**Background**

Storage servers carry eight PCIe or SAS lanes from the mainboard to a drive backplane. The mainboard has a 74-contact SFF-TA-1016 (MCIO) receptacle, the backplane an eight-lane SFF-8654 (SlimSAS) one. A server builder needs a passive internal data cable between them, which a technician can change with one hand and no tools.

**Goals**

- Eight lanes at 22.5 Gbit/s and their sidebands, at 85 ohms differential, ±10%.
- 500 ±10 mm between contact edges.
- Each plug locks, holds a straight 50 N pull, and frees under a thumb force of 10 N or less. A 20 N press must leave no lasting set.
- 250 matings.
- 50,000 cables a year, at a factory cost of US$20 or less.

**Constraints**

- At most 50 g, since the receptacles carry the weight.
- Neighbours leave 28.5 mm of width at each plug.
- The cable leaves straight back. From 50 mm behind each stop face it must bend to a 35 mm radius in either plane.
- Dry air, 0 to 70 °C.

SlimSAS interface (heights from the plug's underside):
- contact card 22.40 x 1.00 mm, edge 10.45 ahead of the stop face
- nose 22.80 to 22.95 by 5.00 to 5.20 mm
- catches 2.42 off centre, bearing 1.7 ahead of the stop face; 6.70 high or more when locked, 6.40 or less when released
- nothing above 9.0 mm

MCIO interface (heights from the card's middle):
- contact card 22.40 x 1.57 mm, edge 4.13 ahead of the stop face
- shroud 25.20 mm wide inside, roof taken at 3.97
- receptacle housing reaches 2.1
- windows 5.0 mm apart, bearing 2.2 behind the stop face; catches 0.30 or more above the plug's top face when locked, 0.05 or less when released

Both cards have 37 contacts a face at 0.60 mm pitch.

## Design

**What the cable has to carry**

Each card face has 37 contacts. In the order ground, signal, signal that is 13 grounds and 12 pairs, so two faces give 24 pairs: 16 for the eight lanes in both directions and 8 for sidebands.

The mechanical cases are a 50 N pull, which puts 25 N on each of two catches, and a 20 N thumb. The pull must reach the catches without loading the solder joints alone.

**Twenty-four pairs on a 22.4 mm card**

I lay 12 twinax pairs side by side on each face. With 32 AWG conductors a pair is about 1.7 wide. Pressed flank to flank at 1.65 pitch, twelve take 19.8 mm, which fits the 21 mm neck at the card's rear.

30 AWG would lose less signal, but at the same impedance its whole section grows with the conductor, from 0.20 to 0.255 mm. Twelve pairs then need 25 mm, more than the card. The twinax would also grow from 26 g to about 43 g and take the cable past 50 g.

**A loose bundle, because a ribbon will not turn on edge**

Keeping the two rows as a ribbon is the simplest run. A 20 mm ribbon bent edgewise at 35 mm radius strains its edges by 10/35, or 29%. So the pairs leave each plug in two rows and gather into a loose bundle of 11 x 6.5 mm, where they can slide past each other.

A braided PET sleeve guards the bundle against chafing and carries no pull. Acetate cloth tape holds its ends. The tapes end 34.5 mm behind the SlimSAS stop face and 31.8 mm behind the MCIO one, clear of the 50 mm where bends may begin.

**Plugs moulded in two shots**

Screwed shells are the alternative to moulding round the cards. An M1.6 screw with 0.8 walls needs 3.2 mm, which the 28.5 mm limit leaves beside the card's 21 mm neck but not beside its full width. Shells would also add four halves, screws and handling to a cable with a US$20 target. Insert moulding suits 50,000 a year and leaves the plugs 25.95 and 25.9 wide.

One shot of glass-filled nylon would be cheaper still, but it flows at about 270 °C and solder melts near 217 °C. So there are two, after a coat of resin:

- A thin UV-cured epoxy coat locks the joints, 2.5 mm along each face.
- A polypropylene premould, which can be shot at about 200 °C, below the heat that melts solder or the twinax's FEP, fills the space between the rows and grips the pairs.
- A PA6-GF30 body goes over premould and card. Polypropylene alone would not do here, because the latch presses on the body with 56 MPa.

The SlimSAS premould grips the pairs over 4.5 mm and stands 1.5 mm out of the body, so the tape has something to lap. The MCIO premould grips 2.2 mm, and the body's 0.8 mm rear wall closes on the jackets behind it. At 50 N the shorter grip sees 50 / (24 x 2.2 x 3.3) = 0.29 MPa of shear on the broad sides of the pairs, 2 x 1.65 wide. Side lugs on the premoulds and round notches in the cards key both into the bodies.

**One strip for catch, spring and thumb pad**

A lever with its own pin and spring would mean three small parts per plug. Cost decides for one folded strip of 301 stainless, 0.22 thick, from a progressive die. Its inside bend radii are 0.9, four thicknesses.

Two tabs are curled up sideways from the plate, so the shroud pulls along their roots: 25 N / (1.5 x 0.22) = 76 MPa mean shear. Beside them the plate folds down into two skirts, whose front edges push on the nylon. Each bears on 0.45 mm², so 25 / 0.45 = 56 MPa. The spring is outside this path.

Two ears sit under ledges in the body. The ledges set the tabs' height and stop a snagged pad from lifting. The spring is formed 3 degrees more open than it sits, to keep the ears up.

**Two springs, because the MCIO tongue is thin**

The SlimSAS latch springs in a hairpin at its front, 2.24 high outside. Its ears travel 1.01 mm at 5.13 from the hairpin's middle. The tabs, at 2.53, would drop 0.50 if the arm were rigid; they need 0.32, and the rest is for bowing.

On the MCIO plug, only 1.87 mm lies between the receptacle's housing and the shroud's roof, so that hairpin does not fit. This latch pivots on a toe in the tongue and springs in a roll behind the thumb pad. From the roll a 6.3 mm leaf runs forward and down to the floor of the well, and the roll can sink 1.7 mm before it lands. The ears travel 0.75 at 8.5 from the toe, which gives the tabs 0.52 at 5.9; they need 0.35.

**Noses that square the plug**

The SlimSAS nose is 22.90 x 5.1, with side ribs against rotation and a 9.9 mm key that carries the latch. The MCIO body has two side flanges, 25.0 over their faces in the 25.2 shroud, and a tongue from 2.15 to 3.82 above the card's middle. The latch slot splits the tongue ahead of the stop face, so webs tie each half to its flange.

**What each process asks of the shape**

- Cards: four layers of low-loss FR4 laminate, etched, routed and bevelled in panels. The fingers are hard gold for the 250 matings.
- Premoulds and bodies: 1 degree of draft outside, from the card's middle plane. The walls of the latch wells and the sides of the MCIO tongue are still drawn straight and must get draft before moulds are cut. A slide from the front forms the latch grooves, whose roofs rise 2 degrees toward it. Pins hold the premould while the body fills.
- Latches: the corners where the strip narrows are rounded 0.15.
- Bought: twinax, sleeve, tape, epoxy, polyester label and a twist tie for shipping.

**Order of assembly**

1. Cut the pairs and thread them through the sleeve.
2. Strip them, solder them to both cards and test.
3. Coat the joints with epoxy and cure it.
4. Mould the premoulds, then the bodies.
5. Lay each latch in from above, 0.8 behind its place, and push it forward until its spring drops off a step and locks. Gauge the tabs.
6. Tape the sleeve, test again, label, coil and tie.

**Check against the brief**

- Length: met, 498 mm against 490 to 510.
- Contact cards: met as drawn, 22.40 x 1.00 and 22.40 x 1.57 mm, with edges 10.45 and 4.13 ahead of the stop faces.
- MCIO shroud fit: met in width, 25.0 in 25.2. Height is to be tested: the tongue clears the housing by 0.05 and the assumed roof by 0.15, and must be redrawn if receptacles leave less room.
- SlimSAS nose: met as drawn, 5.1 mm high and 22.90 wide at the parting plane, below 22.95. Draft takes 0.08 off the width near the top and bottom edges: 22.90 - 0.08 = 22.82, against 22.80. A nose of 22.85 would miss by 0.03 there. Only 0.02 is spare near the edges, so the first moulded noses are measured there.
- Width: met, 25.95 mm at most, against 28.5.
- SlimSAS height: 8.97 mm as drawn over the pad's grip ribs. With only 0.03 to spare, it is to be tested on moulded plugs.
- Catches when locked: MCIO met, 0.40 against 0.30. SlimSAS to be tested: it is 6.72 as drawn against 6.70, so thin a margin that every latch is gauged.
- Catches when released: to be tested. I estimate 6.37 against 6.40 on the SlimSAS plug, and level with the tongue or lower on the MCIO plug.
- Release force: to be tested; estimates are 3.5 N and 1.8 N. So is the change with one hand; it needs no tools.
- 20 N press: to be tested, and the weakest point. I expect 980 MPa in the SlimSAS latch and 860 in the MCIO one, against a yield of 965 to 1,100. Sharp corners will pass yield locally, so first articles are gauged again after such a press. As 980 is above the lowest yield, the SlimSAS latch is stamped from strip certified to yield at 1,100 MPa or more. Harder strip may crack in the 0.9 bends, so trial bends come first.
- 50 N pull: to be tested, also at 70 °C, where the nylon under the skirts is softer. Some tab edges will yield locally; if that moves a catch, the tab's root must be lengthened.
- Impedance and data rate: impedance missed over one short step, by estimate; the rest to be tested. I estimate 78 to 80 ohms at the joints and 85 to 87 in the nylon. Over 0.8 mm of track under polypropylene it is 94, just above the 93.5 limit. That short step is the price of the cooler first shot, and the tracks must be widened over it to come within the limit; their width has to be worked out for the laminate.
- Bends: to be tested; 35 mm is 5.4 times the bundle's thickness, but only 3.2 times its 11 mm width, and 2.5 times the 13.8 mm it still has 50 mm behind the MCIO stop face. The pairs leave both plugs straight back, as drawn.
- 250 matings: to be tested.
- Mass: met, about 35 g against 50, of which 26 g is twinax.
- 0 to 70 °C: to be tested.
- Cost at 50,000 a year: not costed, and to be worked out before release. Moulded plugs without screws and one-piece latches serve it.

Three more points stay open. The MCIO rear wall puts hot nylon straight onto the jackets, so first articles are sectioned there; if jackets have melted, the premould must run through the wall. The lips over that plug's latch grooves thin to about 0.26 mm at the chamfered front edge; should they chip or not fill, the chamfer must shrink there. The MCIO shroud's roof height is an assumption to confirm on receptacles.

The model that follows doesn't yet have the wider tracks or the missing draft. The tracks hold up release until their width is worked out, before cards are ordered. So do the draft, before moulds are cut, the trial bends, before SlimSAS latches are stamped, and the costing.

design.py (build123d, millimetres) builds the pieces and their assembly, and ends with product, the parts list, where each made piece names the folder of its shop programs. Its other words: bodies: what moves as one, the first standing still; joins: how the copies of a body hold; joints: a tree, each at 0 in the pose drawn; flexible: thin and springy; stops: copies that meet at the end of a range; cables: drawn only; order: each copy with the way it comes from, and how far; show: about six seconds of the product at work; flexes: a piece that bends as the hinge; bends: pressed aside as the other moves; part_of: the larger machine; in_place: wound, tied or threaded where it sits; limbs: a latch, tab or flap that bends as part of its piece; yearly: how many are made in a year; spec: the ratings, loads, sizes and flows of such a product; tools: tool points with their payload.

FILE: design.py
"""Eight-lane twinax cable, MCIO 8i to SlimSAS 8i, 0.5 m, coiled and tied."""
from functools import cache
from math import asin, cos, degrees, radians, sin, tan

from build123d import *


# Paddle cards, SFF-8654 and SFF-TA-1016
CARD_WIDTH, CARD_CORNER, FINGERS, FINGER_PITCH = 22.4, 0.4, 37, 0.6
CARD_NECK, SHOULDER, NOTCH, NOTCH_AT = 21, 4.1, 0.6, 6

# Terminations: a row of 32 AWG pairs on each face of a card, pressed flank to flank
PAIRS, PAIR_PITCH, PAIR_WIDTH, PAIR_THICK = 12, 1.65, 1.7, 0.65
WIRE, CORE_X, DRAIN_X, LEAD = 0.2, 0.3, 0.72, 1.9
GRIP, EPOXY_WIDTH, EPOXY_REACH = 3, 20.4, 2.5
PREMOULD_WIDTH, PREMOULD_REACH, PREMOULD_ROUND, LUG_SPAN, LUG = 22.6, 3.3, 0.6, 23.8, 1.8

# Bodies
DRAFT, SLIDE_DRAFT, ROOF_DRAFT, CORNER, EDGE = 1, 0.6, 2, 0.45, 0.3
PIN, PIN_X, PIN_IN = 1.1, 10.2, 3.2
RECESS, RECESS_IN, RECESS_DEPTH, MARK, MARK_IN = (9.6, 5), 4.4, 0.15, 0.8, 0.9
NOSE_WIDTH, NOSE_HEIGHT, KEY_WIDTH, RIB_HEIGHT, RIB_WIDTH = 22.9, 5.1, 9.9, 0.775, 2  # SFF-8654
RIB_LENGTH, LOCATOR = 3.4, 1.2
NOSE_PIN_Y = 2
FLANGE_SPAN, FLANGE, FLANGE_TIP, FLANGE_TOP, FLANGE_LEAD, SIDE_LEAD = 25, 0.85, 6.4, 3.3, 0.6, 0.45  # for the 25.2 shroud of SFF-TA-1016
TONGUE_WIDTH, TONGUE_ROOT, PLINTH_WIDTH, PLINTH_HEIGHT = 21.6, -3.75, 16.5, 0.8
TONGUE_UNDER = 2.15  # clears the housing of the SFF-TA-1016 receptacle
WELL, GUARD = 5.8, 2.05
PLAY, KEY_LEAD, HEEL_PAD, STEP = 0.1, 0.4, 0.4, 0.3

# Latches. Each is laid in from above, HOME behind its place, and pushed forward until its spring drops off a step
STRIP, BEND = 0.22, 0.9
RADIUS, OUTSIDE = BEND + STRIP / 2, BEND + STRIP
PAD_WIDTH, ARM, RAMP = 5.4, 9.6, 60
GRIP_RIB, GRIP_PITCH, GRIP_HEIGHT = (3.2, 0.3), 1.05, 0.2  # on the SlimSAS pad
HOME, PUNCH_ROUND, PRELOAD = 0.8, 0.15, 3  # the spring is formed PRELOAD degrees more open than it sits
TAB_BASE, TAB_TIP = 1.5, 0.25
SKIRT_BACK, SKIRT_DROP = 0.9, 0.4
WING, LIP, LIP_ANGLE = 0.8, 0.25, 45
TOE, JOGGLE, LEAF, WAIST, SKID, SKID_ANGLE, SKID_TIP = 1.3, 35, 6.3, 4, 0.4, 30, 0.3


class Plug:
    """The sizes of one end. Its origin is the middle of the card at the stop face; +y is the way in, +z the latch side."""

    def __init__(self, **sizes):
        self.__dict__.update(sizes)
        # The premould ends in a stub behind the body, or inside its rear wall; the cable leaves at exit, as wide as mouth
        self.exit, self.butt = self.rear - self.stub, self.rear - self.stub + self.wall
        self.card_end, self.row = self.rear + GRIP, (self.card + WIRE) / 2 + 0.01
        # The latch: its widths, the heights of its levels, then its stations from the front back
        self.half = self.plate_width / 2
        self.skirt_root, self.wing_tip = self.half + PUNCH_ROUND, self.half + WING
        self.foot, self.plate, self.pad = self.sole + STRIP / 2, self.key - STRIP / 2, self.pad_top - STRIP / 2
        self.floor, self.travel = self.sole - PLAY, self.key - STRIP - self.stop
        self.wing_back, self.post, self.shoulder = self.wing - HOME + PLAY, self.tab_y + TAB_BASE, self.tab_y - SKIRT_BACK
        self.pocket = self.shoulder - HOME - PLAY
        self.ear_front, self.ear_back = self.pocket - PLAY, self.pocket - HOME
        self.knee = self.ear_back - STRIP - RADIUS * tan(radians(RAMP / 2))
        self.brow, self.tail = self.knee - (self.pad_top - self.key) / tan(radians(RAMP)), self.tab_y - ARM
        self.roll = self.tail + OUTSIDE
        self.ribs = (self.brow - RADIUS * tan(radians(RAMP / 2)) + self.roll) / 2
        # A tab is curled up sideways, so that the shroud pulls along its root
        turn = radians(self.tab_angle)
        straight = (self.tab_top - self.key - BEND * (1 - cos(turn))) / sin(turn)
        self.tab_length, self.tab_root = RADIUS * turn + straight, self.tab_x + (OUTSIDE * sin(turn) + straight * cos(turn)) / 2
        self.tab_bend = self.tab_root - RADIUS * turn / 2


SLIM = Plug(
    card=1.0, edge=10.45, bevel=0.3, bevel_angle=45, finger=0.4, first=0.55, last=1.75,  # card of SFF-8654
    width=25.95, under=2.57, front=5.4, key=3.73, tab_x=2.42, tab_y=1.7, tab_top=4.15,  # body and latch of SFF-8654
    rear=-10, top=3.3, finger_end=4.3, short=(10, 28), wipe=0, mouth=PREMOULD_WIDTH,
    stub=1.5, wall=0, premould=3.35, deck=2.5, pad_top=6.2, guard=4.55, guard_fall=0, well_end=-8.8, bed=1.39, sole=1.49, wing=3.9, stop=2.5, plate_width=7, tab_angle=42)
MCIO = Plug(
    card=1.57, edge=4.13, bevel=0.62, bevel_angle=30, finger=0.38, first=0.88, last=1.28, wipe=0.3,  # card of SFF-TA-1016
    rear=-12.75, tab_x=2.5, tab_top=4.22, key=3.82,  # body and latch of SFF-TA-1016, the shroud's roof taken at 3.97
    width=25.9, under=2.75, top=2.75, front=4.13, pad_top=5.9, guard=4.7, guard_fall=5, well_end=-11.95, stub=0, mouth=20.6,
    finger_end=3.4, short=(), wall=0.8, premould=3.9, deck=1.95, bed=1.65, sole=2.9, wing=3.7, stop=2.85, plate_width=7.6, tab_y=-2.2, tab_angle=38)

# The SlimSAS latch springs in a hairpin at its front, over a foot
FOLD, HEEL = SLIM.front - PLAY / 2 - OUTSIDE, SLIM.pocket + PLAY
# A hairpin of hard strip is higher than the MCIO tongue, so that latch pivots on a toe and springs in the roll behind its pad
LEAF_ANGLE = degrees(asin((MCIO.pad_top - MCIO.deck - 2 * OUTSIDE) / LEAF))
SLIM.pivot, MCIO.pivot = (0, FOLD, SLIM.foot + RADIUS), (0, MCIO.wing, MCIO.foot)
for plug in (SLIM, MCIO):
    plug.stroke = degrees(asin(plug.travel / (plug.pivot[1] - plug.ear_back)))

# The coil, from the SlimSAS plug to the MCIO plug
ROUTE = [(-53.3, -51.2, 30.3), (-31, -51, 23.5), (-14.5, -45.5, 16.5), (3, -40, 11.5), (23.5, -35, 8.7), (42, -20, 7), (52.5, 9, 6.5),
         (47, 35, 6), (29, 48.5, 5.5), (7.5, 51.5, 5.5), (-17, 44, 5.5), (-36.5, 24.5, 5.5), (-45, -11, 5.5), (-35, -40, 5.5),
         (-21, -49, 5.5), (-7, -50.5, 6), (8, -47.5, 6.7), (24, -42, 7), (43, -35, 11.5), (61.5, -24.5, 20.5), (70.6, -7.1, 22.7)]
CENTRE = Edge.make_spline(ROUTE, tangents=[(0.94, -0.31, -0.12), (0.25, 0.95, -0.21)], scale=False)
LENGTH = CENTRE.length
WIDE, THICK, ROUND = 11, 6.5, 3.1
SHAPES = [  # distance along the coil, width, thickness, corner radius, lean
    (0, SLIM.mouth, SLIM.premould, PREMOULD_ROUND, -9.5), (7, 19.5, 5.4, 2, -8), (24, 14.5, THICK, ROUND, 0), (55, WIDE, THICK, ROUND, 0),
    (LENGTH - 66.5, WIDE, THICK, ROUND, 0), (LENGTH - 19.5, 15.5, THICK, ROUND, -14), (LENGTH - 8.5, 19.5, 5, 2.2, -26),
    (LENGTH, MCIO.mouth, 2.5, 0.9, -30.5)]
LAY = [(-4, 0), (-3, 1), (-2, 0), (-2, 2), (-1, 1), (0, 0), (0, 2), (1, 1), (2, 2), (2, 0), (3, 1), (4, 0)]  # place and layer of each pair
LAY_STEP, LAYER, LIFT, HELD, PAIR_ROUND = 0.85, 0.85, 6, 15, 1.1
CARRIERS, BRAID_LEAD, STRAND, FILAMENT, SLEEVE_IN = 24, 60, 0.6, 0.2, 11
TAPE, SLIM_WRAP, MCIO_WRAP, LAP, SEAM = 0.2, 23, 19, 6, 3
LABEL_AT, LABEL_LENGTH, FILM = LENGTH - 97, 29, 0.12
TIE, TIE_AT, TWIST = 1.4, (83, LENGTH - 64.5), 4


def strip(width, back, front, x=0, mode=Mode.ADD):
    """A rectangle in the current sketch, from y = back to y = front."""
    with Locations((x, (back + front) / 2)):
        Rectangle(width, front - back, mode=mode)


def block(width, back, front, low, high, x=0, mode=Mode.ADD):
    """A box in the current part, between two y and two z."""
    with Locations((x, (back + front) / 2, (low + high) / 2)):
        Box(width, front - back, high - low, mode=mode)


def drafted(width, back, front, down, up, rounded=False, lead=0):
    """A block in the current part, with draft both ways from the parting plane; lead chamfers its front corners."""
    for height in (-down, up):
        with BuildPart() as half:
            with BuildSketch() as plan:
                strip(width, back, front)
                if lead:
                    chamfer(plan.vertices().group_by(Axis.Y)[-1], lead)
                if rounded:
                    fillet(plan.vertices(), CORNER)
            extrude(amount=abs(height), taper=DRAFT)
            if rounded:
                fillet(half.edges().group_by(Axis.Z)[-1], EDGE)
        add(half.part if height > 0 else half.part.mirror(Plane.XY))


def tunnel(width, back, front, low, high):
    """A block in the current part, whose roof rises toward the front, where the mould's slide leaves."""
    with BuildSketch(Plane.YZ) as side:
        Polygon((back, low), (front, low), (front, high + (front - back) * tan(radians(ROOF_DRAFT))), (back, high), align=None)
    extrude(side.sketch, amount=width / 2, both=True)


@cache
def make_card(p):
    with BuildPart() as card:
        with BuildSketch() as plan:
            strip(CARD_WIDTH, p.card_end + SHOULDER, p.edge)
            strip(CARD_NECK, p.card_end, p.edge)
            fillet(plan.vertices().filter_by(lambda v: abs(v.X) < CARD_NECK / 2 + 0.1), 0.5)
            chamfer(plan.vertices().group_by(Axis.Y)[-1], CARD_CORNER)
            with Locations((0, p.card_end + NOTCH_AT)), GridLocations(CARD_WIDTH, 0, 2, 1):
                Circle(NOTCH, mode=Mode.SUBTRACT)  # keys the card into the body
        extrude(amount=p.card)
        drop = p.bevel * tan(radians(p.bevel_angle))
        with BuildSketch(Plane.YZ):
            Polygon((p.edge - p.bevel, 0), (p.edge, 0), (p.edge, drop), align=None)
            Polygon((p.edge - p.bevel, p.card), (p.edge, p.card - drop), (p.edge, p.card), align=None)
        extrude(amount=CARD_WIDTH, both=True, mode=Mode.SUBTRACT)
    return card.part


def seated_card(p):
    return Pos(0, 0, -p.card / 2) * make_card(p)


def pair_x(k):
    return (k - (PAIRS - 1) / 2) * PAIR_PITCH


@cache
def pair_ends(p):
    """The pairs inside a plug, upper row first, each stripped to two conductors and two drains that lie on the card's pads."""
    with BuildPart() as end:
        with BuildSketch(Plane.XZ.offset(-p.card_end)):
            SlotOverall(PAIR_WIDTH, PAIR_THICK)
            Rectangle(PAIR_PITCH, PAIR_WIDTH, mode=Mode.INTERSECT)
        extrude(amount=p.card_end - p.exit)
        with BuildSketch(Plane.XZ.offset(-p.card_end)):
            with Locations(*[(x, 0) for x in (-DRAIN_X, -CORE_X, CORE_X, DRAIN_X)]):
                Circle(WIRE / 2)
        extrude(amount=-LEAD)
    return [Pos(pair_x(k), 0, side * p.row) * end.solid() for side in (1, -1) for k in range(PAIRS)]


@cache
def make_epoxy(p):
    with BuildPart() as epoxy:  # a thin coat on the joints of each face, open to the lamp
        block(EPOXY_WIDTH, p.card_end, p.card_end + EPOXY_REACH, -p.row - WIRE, p.row + WIRE)
        add([seated_card(p), *pair_ends(p)], mode=Mode.SUBTRACT)
    return epoxy.part


@cache
def premould_form(p):
    with BuildPart() as form:
        drafted(PREMOULD_WIDTH, p.butt, p.card_end + PREMOULD_REACH, p.premould / 2, p.premould / 2)
        fillet(form.edges().filter_by(lambda e: abs(e.center().Z) > 1 and abs(e.center().X) > 1), PREMOULD_ROUND)
        drafted(LUG_SPAN, p.card_end - LUG / 2, p.card_end + LUG / 2, LUG / 2, LUG / 2)  # lugs key it into the body
    return form.part


@cache
def make_premould(p):
    with BuildPart() as premould:  # fills the room between the rows and grips them
        add(premould_form(p))
        add([seated_card(p), make_epoxy(p), *pair_ends(p)], mode=Mode.SUBTRACT)
    return premould.part


def guards(p):
    """The block from which the well leaves a cheek on each side of the thumb pad."""
    with BuildPart() as cheeks:
        with BuildSketch(Plane.XY.offset(p.top - EDGE)):
            strip(WELL + 2 * GUARD, p.tail + 0.4, p.pocket)
        extrude(amount=p.pad_top - p.top, taper=2 * DRAFT)
        split(bisect_by=Plane((0, p.pocket, p.guard)).rotated((p.guard_fall, 0, 0)), keep=Keep.BOTTOM)
        fillet(cheeks.faces().sort_by(Axis.Z)[-1].edges(), CORNER)
    return cheeks.part


def latch_room(p):
    plate, wings, high = 2 * (p.half + PLAY), 2 * (p.wing_tip + PLAY), p.pad_top
    with BuildPart() as room:
        block(WELL, p.well_end, p.pocket, p.deck, high)
        block(plate, p.pocket, p.front + 1, p.bed, high)
        block(2 * (p.skirt_root + OUTSIDE + 2 * PLAY), p.pocket, p.post, p.bed, high)  # its front wall takes the pull of the skirts
        tunnel(wings, p.wing_back, p.front + 1, p.floor, p.sole + STRIP)  # grooves for the wings
        tunnel(plate, p.ear_back, p.pocket, p.stop, p.key)  # stops the ears above and below
        block(wings, p.wing_back - HOME - PLAY, p.wing_back, p.floor, high)  # lets the wings in
        block(plate, p.ear_back - HOME - PLAY, p.ear_back, p.stop, high)  # lets the ears in
    return room.part


def finish_body(p):
    """Gives the current body its guards, the latch's room, the holes of the pins that hold the premould, and the inserts' room."""
    add(guards(p))
    add(latch_room(p), mode=Mode.SUBTRACT)
    with Locations((0, p.rear + PIN_IN, -p.premould / 2)), GridLocations(2 * PIN_X, 0, 2, 1):
        Cylinder(PIN / 2, p.under, align=(Align.CENTER, Align.CENTER, Align.MAX), mode=Mode.SUBTRACT)
    add([seated_card(p), premould_form(p)], mode=Mode.SUBTRACT)


def make_slim_body(p=SLIM):
    with BuildPart() as body:
        drafted(p.width, p.rear, 0, p.under, p.top, rounded=True)
        drafted(NOSE_WIDTH, -2, p.front, p.under, NOSE_HEIGHT - p.under, rounded=True)
        drafted(NOSE_WIDTH + 2 * RIB_HEIGHT, -1, RIB_LENGTH, RIB_WIDTH / 2, RIB_WIDTH / 2, lead=RIB_HEIGHT - 0.1)  # anti-rotation ribs
        with BuildSketch(Plane.XY.offset(p.floor)):  # latch key
            strip(KEY_WIDTH, p.knee, p.front - EDGE)
        extrude(amount=p.key - p.floor, taper=DRAFT)
        chamfer(body.edges().group_by(Axis.Z)[-1].sort_by(Axis.Y)[-1], KEY_LEAD)  # leads the shroud on
        for side in (1, -1):  # notches where the mould locates the card's edges
            block(2, RIB_LENGTH, RIB_LENGTH + LOCATOR, -p.under, p.top, side * (CARD_WIDTH / 2 + 1), Mode.SUBTRACT)
        block(p.width, RIB_LENGTH, p.front, -p.card / 2, p.card / 2, mode=Mode.SUBTRACT)
        with BuildSketch(Plane.XY.offset(-p.under)):  # label recess and ejector mark
            with Locations((0, p.rear + RECESS_IN)):
                RectangleRounded(*RECESS, 0.6)
            with Locations((0, p.rear + MARK_IN)):
                Circle(MARK / 2)
        extrude(amount=RECESS_DEPTH, mode=Mode.SUBTRACT)
        with BuildSketch(Plane.XY.offset(p.card / 2)):  # pins that hold the card down, outside its pairs of tracks
            with Locations((0, NOSE_PIN_Y)), GridLocations(2 * PIN_X, 0, 2, 1):
                Circle(PIN / 2)
        extrude(amount=p.top, mode=Mode.SUBTRACT)
        finish_body(p)
        block(WELL, p.pocket, p.pocket + HEEL_PAD, p.floor, p.sole)  # carries the heel, and leaves the foot room to bow
        block(WELL, p.ear_back - PLAY, p.pocket, p.sole + STEP, p.key, mode=Mode.SUBTRACT)  # the step that locks the heel
    return body.part


def make_mcio_body(p=MCIO):
    with BuildPart() as body:
        drafted(p.width, p.rear, TONGUE_ROOT, p.under, p.top, rounded=True)
        drafted(FLANGE_SPAN, TONGUE_ROOT - 1, 0, p.under, p.top)
        drafted(FLANGE_SPAN, TONGUE_ROOT, FLANGE_TIP, p.under, FLANGE_TOP, lead=SIDE_LEAD)
        mouth, slope = FLANGE_SPAN / 2 - FLANGE, tan(radians(SLIDE_DRAFT))
        with BuildSketch():  # leaves the stop face and the anti-skew flanges
            Polygon((-mouth, 0), (mouth, 0), (mouth + FLANGE_TIP * slope, FLANGE_TIP), (-mouth - FLANGE_TIP * slope, FLANGE_TIP), align=None)
        extrude(amount=p.key, both=True, mode=Mode.SUBTRACT)
        with BuildSketch(Plane.YZ):  # lead-ins at the top and bottom of their tips
            with Locations((FLANGE_TIP, FLANGE_TOP), (FLANGE_TIP, -p.under)):
                RegularPolygon(FLANGE_LEAD, 4)
        extrude(amount=FLANGE_SPAN, both=True, mode=Mode.SUBTRACT)
        lip = TONGUE_UNDER + p.front * tan(radians(ROOF_DRAFT))
        for width, top in ((TONGUE_WIDTH, p.key), (FLANGE_SPAN - FLANGE, FLANGE_TOP)):  # the tongue, and webs that brace the flanges
            with BuildSketch(Plane.YZ) as side:
                Polygon((TONGUE_ROOT, TONGUE_UNDER), (0, TONGUE_UNDER), (p.front, lip), (p.front, top), (TONGUE_ROOT, top), align=None)
                chamfer(side.vertices().group_by(Axis.Y)[-1].sort_by(Axis.X)[-1], KEY_LEAD)
            extrude(amount=width / 2, both=True)
        with BuildSketch(Plane.XY.offset(p.top)):  # plinth under the guards
            strip(PLINTH_WIDTH, p.rear + CORNER, p.pocket)
        extrude(amount=PLINTH_HEIGHT, taper=45)
        finish_body(p)
        block(WELL, p.rear, p.well_end, p.top, p.guard, mode=Mode.SUBTRACT)  # opens the plinth behind the roll
        add(pair_ends(p), mode=Mode.SUBTRACT)  # the rear wall closes on the pairs
        catch = leaf_plane().from_local_coords((0, -SKID)).Y - PLAY
        for side in (1, -1):  # the steps that lock the skid
            block(WELL - WAIST - 2 * PLAY, catch - HOME, catch, p.deck, p.deck + 2 * STEP, side * WELL / 2)
    return body.part


def latch_line(p):
    """The middle of the strip in (y, z), from the front back: foot and hairpin, or toe; plate, ramp and pad; lip, or roll, leaf and skid."""
    arm = [(p.knee, p.plate), (p.brow, p.pad), (p.roll, p.pad)]
    with BuildLine() as line:
        if p is SLIM:
            Line((HEEL, p.foot), (FOLD, p.foot))
            JernArc((FOLD, p.foot), (1, 0), RADIUS, 180)
            FilletPolyline((FOLD, p.plate), *arm, radius=RADIUS)
            tail = [(LIP_ANGLE, LIP)]
        else:
            toe = p.wing - TOE
            FilletPolyline((p.wing, p.foot), (toe, p.foot), (toe - (p.plate - p.foot) / tan(radians(JOGGLE)), p.plate), *arm, radius=RADIUS)
            tail = [(180 - LEAF_ANGLE, LEAF), (SKID_ANGLE, SKID_TIP)]
        at, way = arm[-1], (-1, 0)
        for angle, length in tail:
            arc = JernArc(at, way, RADIUS, angle)
            at, way = PolarLine(arc @ 1, length, direction=arc % 1) @ 1, arc % 1
    return line.wire()


def leaf_plane():
    """The middle plane of the MCIO latch's leaf, from where the skid begins; y runs down the leaf."""
    skid = (0, MCIO.roll + LEAF * cos(radians(LEAF_ANGLE)), MCIO.deck + OUTSIDE)
    return Plane(skid).rotated((-LEAF_ANGLE, 0, 0)).offset(-RADIUS)


def tab(p):
    """The right tab, which catches in the shroud's window."""
    with BuildPart() as curl:
        with BuildSketch(Plane.XZ.offset(-p.tab_y)):
            with BuildLine():
                arc = JernArc((p.tab_root, p.plate), (-1, 0), RADIUS, -p.tab_angle)
                tip = PolarLine(arc @ 1, p.tab_length - arc.length, direction=arc % 1) @ 1
            trace(line_width=STRIP)
        extrude(amount=-TAB_BASE)
        root, peak = Vector((arc @ 0.5).X, p.post, (arc @ 0.5).Y), Vector(tip.X, p.tab_y + TAB_TIP, tip.Y)
        split(bisect_by=Plane(root, z_dir=(peak - root).cross((peak - root).cross(Vector(0, 1, 0)))))
    return curl.part


def make_latch(p):
    with BuildPart() as latch:  # its right half
        with BuildSketch(Plane.YZ):
            trace(latch_line(p).edges(), STRIP)
        extrude(amount=p.half)
        block(p.wing_tip, p.wing_back, p.wing, p.sole, p.sole + STRIP, p.wing_tip / 2)  # wing
        with BuildSketch() as neck:  # narrows the strip to the pad, and leaves an ear
            strip(PAD_WIDTH, p.tail - 1, p.shoulder, PAD_WIDTH)
            fillet(neck.vertices(), PUNCH_ROUND)
        extrude(amount=p.pad_top, mode=Mode.SUBTRACT)
        block(p.half, p.ear_back, p.ear_front, p.key - STRIP, p.key, p.half / 2)  # ear
        with BuildSketch(Plane.XZ.offset(-p.shoulder)):  # skirt, which stiffens the plate and carries the cable's pull
            with BuildLine():
                FilletPolyline((PAD_WIDTH / 2, p.plate), (p.skirt_root + RADIUS, p.plate), (p.skirt_root + RADIUS, p.plate - RADIUS - SKIRT_DROP), radius=RADIUS)
            trace(line_width=STRIP)
        extrude(amount=p.shoulder - p.post)
        block(p.tab_length, p.tab_y, p.post, p.key - STRIP, p.key, p.tab_root - p.tab_length / 2, Mode.SUBTRACT)
        add(tab(p))
        if p is MCIO:
            with BuildSketch(leaf_plane()) as waist:  # passes between the steps
                strip(PAD_WIDTH, -SKID - 3 * HOME, -SKID, (WAIST + PAD_WIDTH) / 2)
                fillet(waist.vertices(), PUNCH_ROUND)
            extrude(amount=STRIP, both=True, mode=Mode.SUBTRACT)
        mirror(about=Plane.YZ)
        if p is SLIM:  # embossed grip ribs
            for z, mode in ((p.pad_top, Mode.ADD), (p.pad_top - STRIP, Mode.SUBTRACT)):
                with BuildSketch(Plane.XY.offset(z)):
                    with Locations((0, p.ribs)), GridLocations(0, GRIP_PITCH, 1, 2):
                        SlotOverall(*(size + 2 * GRIP_HEIGHT for size in GRIP_RIB))
                extrude(amount=GRIP_HEIGHT, taper=45, mode=mode)
    return latch.part

def spaced(start, end, step):
    count = round((end - start) / step)
    return [start + (end - start) * k / count for k in range(count + 1)]

@cache
def station(s):
    """The cable's cross plane at s along the coil, with x down its width, and its width, thickness and corner radius there."""
    on = min(max(s, 0), LENGTH)
    a, b = next((a, b) for a, b in zip(SHAPES, SHAPES[1:]) if on <= b[0])
    *sizes, lean = (u + (v - u) * (on - a[0]) / (b[0] - a[0]) for u, v in zip(a[1:], b[1:]))
    way = CENTRE % (on / LENGTH)
    down = way.cross(way.cross(Vector(0, 0, 1))).rotate(Axis((0, 0, 0), way), lean)
    return Plane(CENTRE @ (on / LENGTH) + way * (s - on), x_dir=down, z_dir=way), *sizes


@cache
def girth(s, grow=0):
    """The outline of the sleeved cable at s, grown all round."""
    plane, width, thick, corner = station(s)
    with BuildSketch() as outline:
        RectangleRounded(width + 2 * grow, thick + 2 * grow, corner + grow)
    return plane * outline.wire()


SLIM.at = station(0)[0].location * Rot(-90, 0, 0) * Pos(0, -SLIM.exit, 0)
MCIO.at = station(LENGTH)[0].location * Rot(90, 0, 0) * Pos(0, -MCIO.exit, 0)


def strand(rings):
    """A long thin solid through rings of corner points."""
    rails = [Edge.make_spline(list(points), parameters=list(range(len(rings)))) for points in zip(*rings)]
    sides = [Face.make_surface_from_curves(a, b) for a, b in zip(rails, rails[1:] + rails[:1])]
    return Solid(Shell(sides + [Face(Wire.make_polygon(ring)) for ring in (rings[0], rings[-1])]))


def lay(n, s):
    """The middle of pair n in the cross plane at s: the 24 pairs lie in two rows at each plug, and in six layers in the sleeve."""
    _, width, thick, _ = station(s)
    p, bare, side = SLIM if s < LENGTH / 2 else MCIO, min(s, LENGTH - s), 1 if n < PAIRS else -1
    place, layer = LAY[n % PAIRS]
    packed, fan = (place + side / 2) * LAY_STEP, (width - WIDE) / (p.mouth - WIDE)
    pitch = (thick - PAIR_THICK - PLAY) / 5 if bare < SLEEVE_IN else LAYER  # beyond the sleeve, the tape sticks to the outer layers
    out = p.row + ((layer + 0.5) * pitch - p.row) * min(bare / LIFT, 1)
    return Vector(packed + (pair_x(n % PAIRS) - packed) * fan, side * out)


def make_twinax():
    """The pairs where plugs and tapes hold them; their free run between is under "cables". Row A of one plug goes to row B of the other."""
    w, t = PAIR_PITCH / 2 - 0.01, PAIR_THICK / 2 - 0.01
    corners = [(w, 0), (w - t, t), (t - w, t), (-w, 0), (t - w, -t), (w - t, -t)]  # a pair's oval
    ends = []
    for n in range(2 * PAIRS):
        for p, start, k in ((SLIM, 0, n), (MCIO, LENGTH - HELD, n - PAIRS)):
            rings = [[station(s)[0].from_local_coords(lay(n, s) + corner) for corner in corners] for s in spaced(start, start + HELD, 3)]
            ends.append(strand(rings).fuse(p.at * pair_ends(p)[k]))
    return Compound(ends)


def free_run(n):
    """The way of pair n through the sleeve, between its two held ends."""
    return [["cable", station(s)[0].from_local_coords(lay(n, s)), station(s)[0].z_dir] for s in spaced(HELD, LENGTH - HELD, 18)]


def make_sleeve():
    strands = []
    for hand, depth in ((1, -0.5 * FILAMENT), (-1, -1.6 * FILAMENT)):  # the weave as two crossing layers
        for k in range(CARRIERS):
            rings = []
            for s in spaced(SLEEVE_IN, LENGTH - SLEEVE_IN, BRAID_LEAD / CARRIERS):
                turn = (k / CARRIERS + hand * s / BRAID_LEAD) % 1
                at, along = girth(s, depth) @ turn, girth(s, depth) % turn
                wide, high = along * STRAND / 2, along.cross(station(s)[0].z_dir) * FILAMENT / 2
                rings.append([at + wide, at + high, at - wide, at - high])
            strands.append(strand(rings))
    return Compound(strands)


def wrap(*turns):
    """Tape or film round the cable; each turn is (start, end, how far it stands off the sleeve)."""
    with BuildPart() as skin:
        for start, end, height in turns:
            add(Solid.make_loft([girth(s, height) for s in spaced(start, end, 2)]))
        add(Solid.make_loft([girth(s) for s in spaced(turns[0][0] - 0.5, turns[-1][1] + 0.5, 1.5)]), mode=Mode.SUBTRACT)
    return skin.part


def make_slim_tape():
    seam = []
    for s in spaced(0.5, SLIM_WRAP - 0.5, 2):  # the tape's free end, lying along the underside
        plane, _, thick, _ = station(s)
        seam.append([plane.from_local_coords((x, -thick / 2 - k * TAPE)) for x, k in ((0, 0.5), (0, 4.5), (SEAM, 0.5))])
    return wrap((-SLIM.stub, LAP + 1, TAPE), (LAP, LAP + 1.5, 3.5 * TAPE), (LAP + 0.5, SLIM_WRAP, 2 * TAPE)) + strand(seam)


def make_mcio_tape():
    return wrap((LENGTH - MCIO_WRAP, LENGTH, TAPE))


def make_label():
    return wrap((LABEL_AT, LABEL_AT + LABEL_LENGTH, FILM))


def make_tie():
    plane, r = station(TIE_AT[1])[0], THICK / 2
    inner, outer = ([plane.to_local_coords(station(s)[0].from_local_coords((x, 0))) for x in (r - WIDE / 2, WIDE / 2 - r)] for s in TIE_AT)
    with BuildSketch() as loop:  # round both strands of the coil
        Polygon(*[(v.X, v.Y) for v in (*inner, *reversed(outer))], align=None)
        offset(amount=r + TIE / 2)
    with BuildSketch() as ends:
        with GridLocations(0.8 * TIE, 0, 2, 1):
            Circle(TIE / 2)
    with BuildPart() as tie:
        with BuildSketch(Plane(loop.wire() @ 0, z_dir=loop.wire() % 0)):
            Circle(TIE / 2)
        sweep(path=loop.wire())
        with Locations(Plane((WIDE / 2 - 0.2, 0.6 - r, 0), z_dir=(0, -1, -0.6))):  # its ends, twisted together
            add(Solid.extrude_linear_with_rotation(ends.face(), (0, 0, 0), (0, 0, TWIST), 360))
    return plane * tie.part


if __name__ == "__main__":
    assembly = Compound(children=[
        Location() * make_twinax(),  # Twinax bundle-1
        Location() * make_sleeve(),  # Braided sleeve-1
        SLIM.at * Pos(0, 0, -SLIM.card / 2) * make_card(SLIM),  # SlimSAS card-1
        SLIM.at * make_epoxy(SLIM),  # SlimSAS epoxy-1
        SLIM.at * make_premould(SLIM),  # SlimSAS premould-1
        SLIM.at * make_slim_body(),  # SlimSAS body-1
        SLIM.at * make_latch(SLIM),  # SlimSAS latch-1
        Location() * make_slim_tape(),  # SlimSAS tape-1
        MCIO.at * Pos(0, 0, -MCIO.card / 2) * make_card(MCIO),  # MCIO card-1
        MCIO.at * make_epoxy(MCIO),  # MCIO epoxy-1
        MCIO.at * make_premould(MCIO),  # MCIO premould-1
        MCIO.at * make_mcio_body(),  # MCIO body-1
        MCIO.at * make_latch(MCIO),  # MCIO latch-1
        Location() * make_mcio_tape(),  # MCIO tape-1
        Location() * make_label(),  # Label-1
        Location() * make_tie(),  # Twist tie-1
    ])

ENDS, BLUE = {"SlimSAS": SLIM, "MCIO": MCIO}, "#35708c plastic"
RELEASE = {end: {"name": f"{end} release", "at": (p.at * Pos(p.pivot)).position, "axis": Plane(p.at).x_dir, "range": [0, p.stroke]} for end, p in ENDS.items()}
product = {
    "name": "MCIO 8i to SlimSAS 8i internal data cable",
    "yearly": 50000,
    "part_of": "server",
    "pieces": {
        "Twinax bundle": {"bought": "twinax cable 32 AWG 85 ohm, FEP insulated, 24 pairs", "finish": BLUE, "grams": 2.3},  # its held ends; the free run weighs 24 g more
        "Braided sleeve": {"bought": "expandable braided PET sleeve 8 mm", "material": "fabric", "finish": "black plastic", "grams": 2},  # PET monofilament
        "Label": {"bought": "self-adhesive polyester label 29 x 35", "material": "PET", "finish": "white plastic", "flexible": True},
        "Twist tie": {"bought": "coated wire twist tie 1.4 x 100", "finish": "black plastic", "grams": 0.3, "flexible": True},  # soft wire, clipped after twisting
        **{f"{end} {name}": piece for end in ENDS for name, piece in {
            "card": {"folder": f"{end.lower()}_card", "material": "FR4", "finish": "#b9ad7e plastic"},  # a low-loss glass laminate
            "epoxy": {"bought": "UV-cure epoxy resin", "material": "resin", "finish": "clear", "grams": 0.04},
            "premould": {"folder": f"{end.lower()}_premould", "material": "PP V0", "finish": "black plastic"},
            "body": {"folder": f"{end.lower()}_body", "material": "PA6-GF30 V0", "finish": "#2b2b2f plastic"},
            "latch": {"folder": f"{end.lower()}_latch", "material": "stainless spring steel 301", "finish": "stainless steel", "flexible": True},  # SlimSAS: strip certified to yield at 1,100 MPa or more
            "tape": {"bought": "acetate cloth tape 19 mm", "material": "fabric", "finish": "#222222 fabric"}}.items()},
    },
    "bodies": {"cable": ["Twinax bundle-1"], "lever": ["MCIO latch-1"]},
    "joins": [
        *[join for end in ENDS for join in (
            ["Twinax bundle-1", f"{end} card-1", "solder"],
            [f"{end} epoxy-1", f"{end} card-1", "glue"],
            [f"{end} epoxy-1", "Twinax bundle-1", "glue"],
            [f"{end} premould-1", f"{end} card-1", "overmould"],
            [f"{end} premould-1", f"{end} epoxy-1", "overmould"],
            [f"{end} premould-1", "Twinax bundle-1", "overmould"],
            [f"{end} body-1", f"{end} premould-1", "overmould"],
            [f"{end} body-1", f"{end} card-1", "overmould"],
            [f"{end} latch-1", f"{end} body-1", "snap"],
            [f"{end} tape-1", "Twinax bundle-1", "glue"],
            [f"{end} tape-1", "Braided sleeve-1", "glue"])],
        ["MCIO body-1", "Twinax bundle-1", "overmould"],
        ["Label-1", "Braided sleeve-1", "glue"],
        ["Twist tie-1", "Braided sleeve-1", "tie"],
    ],
    "limbs": [{"of": "SlimSAS latch-1", "box": [[-KEY_WIDTH, SLIM.rear, SLIM.foot + STRIP], [KEY_WIDTH, SLIM.front, SLIM.pad_top + 1]], **RELEASE["SlimSAS"]}],
    "joints": [{"type": "hinge", "on": "cable", "moves": "lever", "flexes": "MCIO latch-1", **RELEASE["MCIO"]}],
    "bends": [["MCIO latch-1", "MCIO body-1"]],
    "stops": [{"joint": "SlimSAS release", "at": SLIM.stroke, "between": ["SlimSAS release", "SlimSAS body-1"]},
              *[{"joint": "MCIO release", "at": at, "between": ["MCIO latch-1", "MCIO body-1"]} for at in (0, MCIO.stroke)]],
    # The 24 twinax pairs, each unbroken from card to card; round, of their oval's section
    "cables": [{"d": PAIR_ROUND, "finish": BLUE, "through": free_run(n)} for n in range(2 * PAIRS)],
    "order": [
        {"put": ["Twinax bundle-1"]},
        {"put": ["Braided sleeve-1"], "in_place": "threaded"},
        *[{"put": [f"{end} card-1"], "from": Plane(p.at).y_dir, "travel": 10} for end, p in ENDS.items()],
        {"put": [f"{end} epoxy-1" for end in ENDS], "in_place": "poured"},
        # Premoulds and bodies are moulded in place round the cards
        *[{"put": [f"{end} {piece}-1"], "from": Plane(p.at).y_dir, "travel": 25} for piece in ("premould", "body") for end, p in ENDS.items()],
        *[{"put": [f"{end} latch-1"], "path": [Plane(p.at).y_dir * -HOME, Plane(p.at).z_dir * 10]} for end, p in ENDS.items()],
        {"put": [f"{end} tape-1" for end in ENDS], "in_place": "wound"},
        {"put": ["Label-1"], "in_place": "wound"},
        {"put": ["Twist tie-1"], "in_place": "tied"},
    ],
    "show": [{"move": {f"{end} release": angle}, "seconds": 1.5} for end, p in reversed(ENDS.items()) for angle in (p.stroke, 0)],
    "spec": {
        "mates": [["SlimSAS body-1", "SFF-8654 8i plug"], ["MCIO body-1", "SFF-TA-1016 74-contact plug"]],
        "swap": {"pull": -Plane(MCIO.at).y_dir, "grip": "MCIO body-1", "release": "MCIO release", "tools": False},
        "celsius": [0, 70],
        "loads": [load for end, p in ENDS.items() for load in (
            {"joint": f"{end} release", "newtons": 20},  # a thumb on the pad
            # The shroud bears on the tips of both tabs when the cable is pulled with 50 N
            *[{"on": f"{end} latch-1", "newtons": 25, "way": Plane(p.at).y_dir, "at": (p.at * Pos(side * p.tab_x, p.tab_y, p.tab_top - STRIP)).position} for side in (1, -1)])],
    },
}
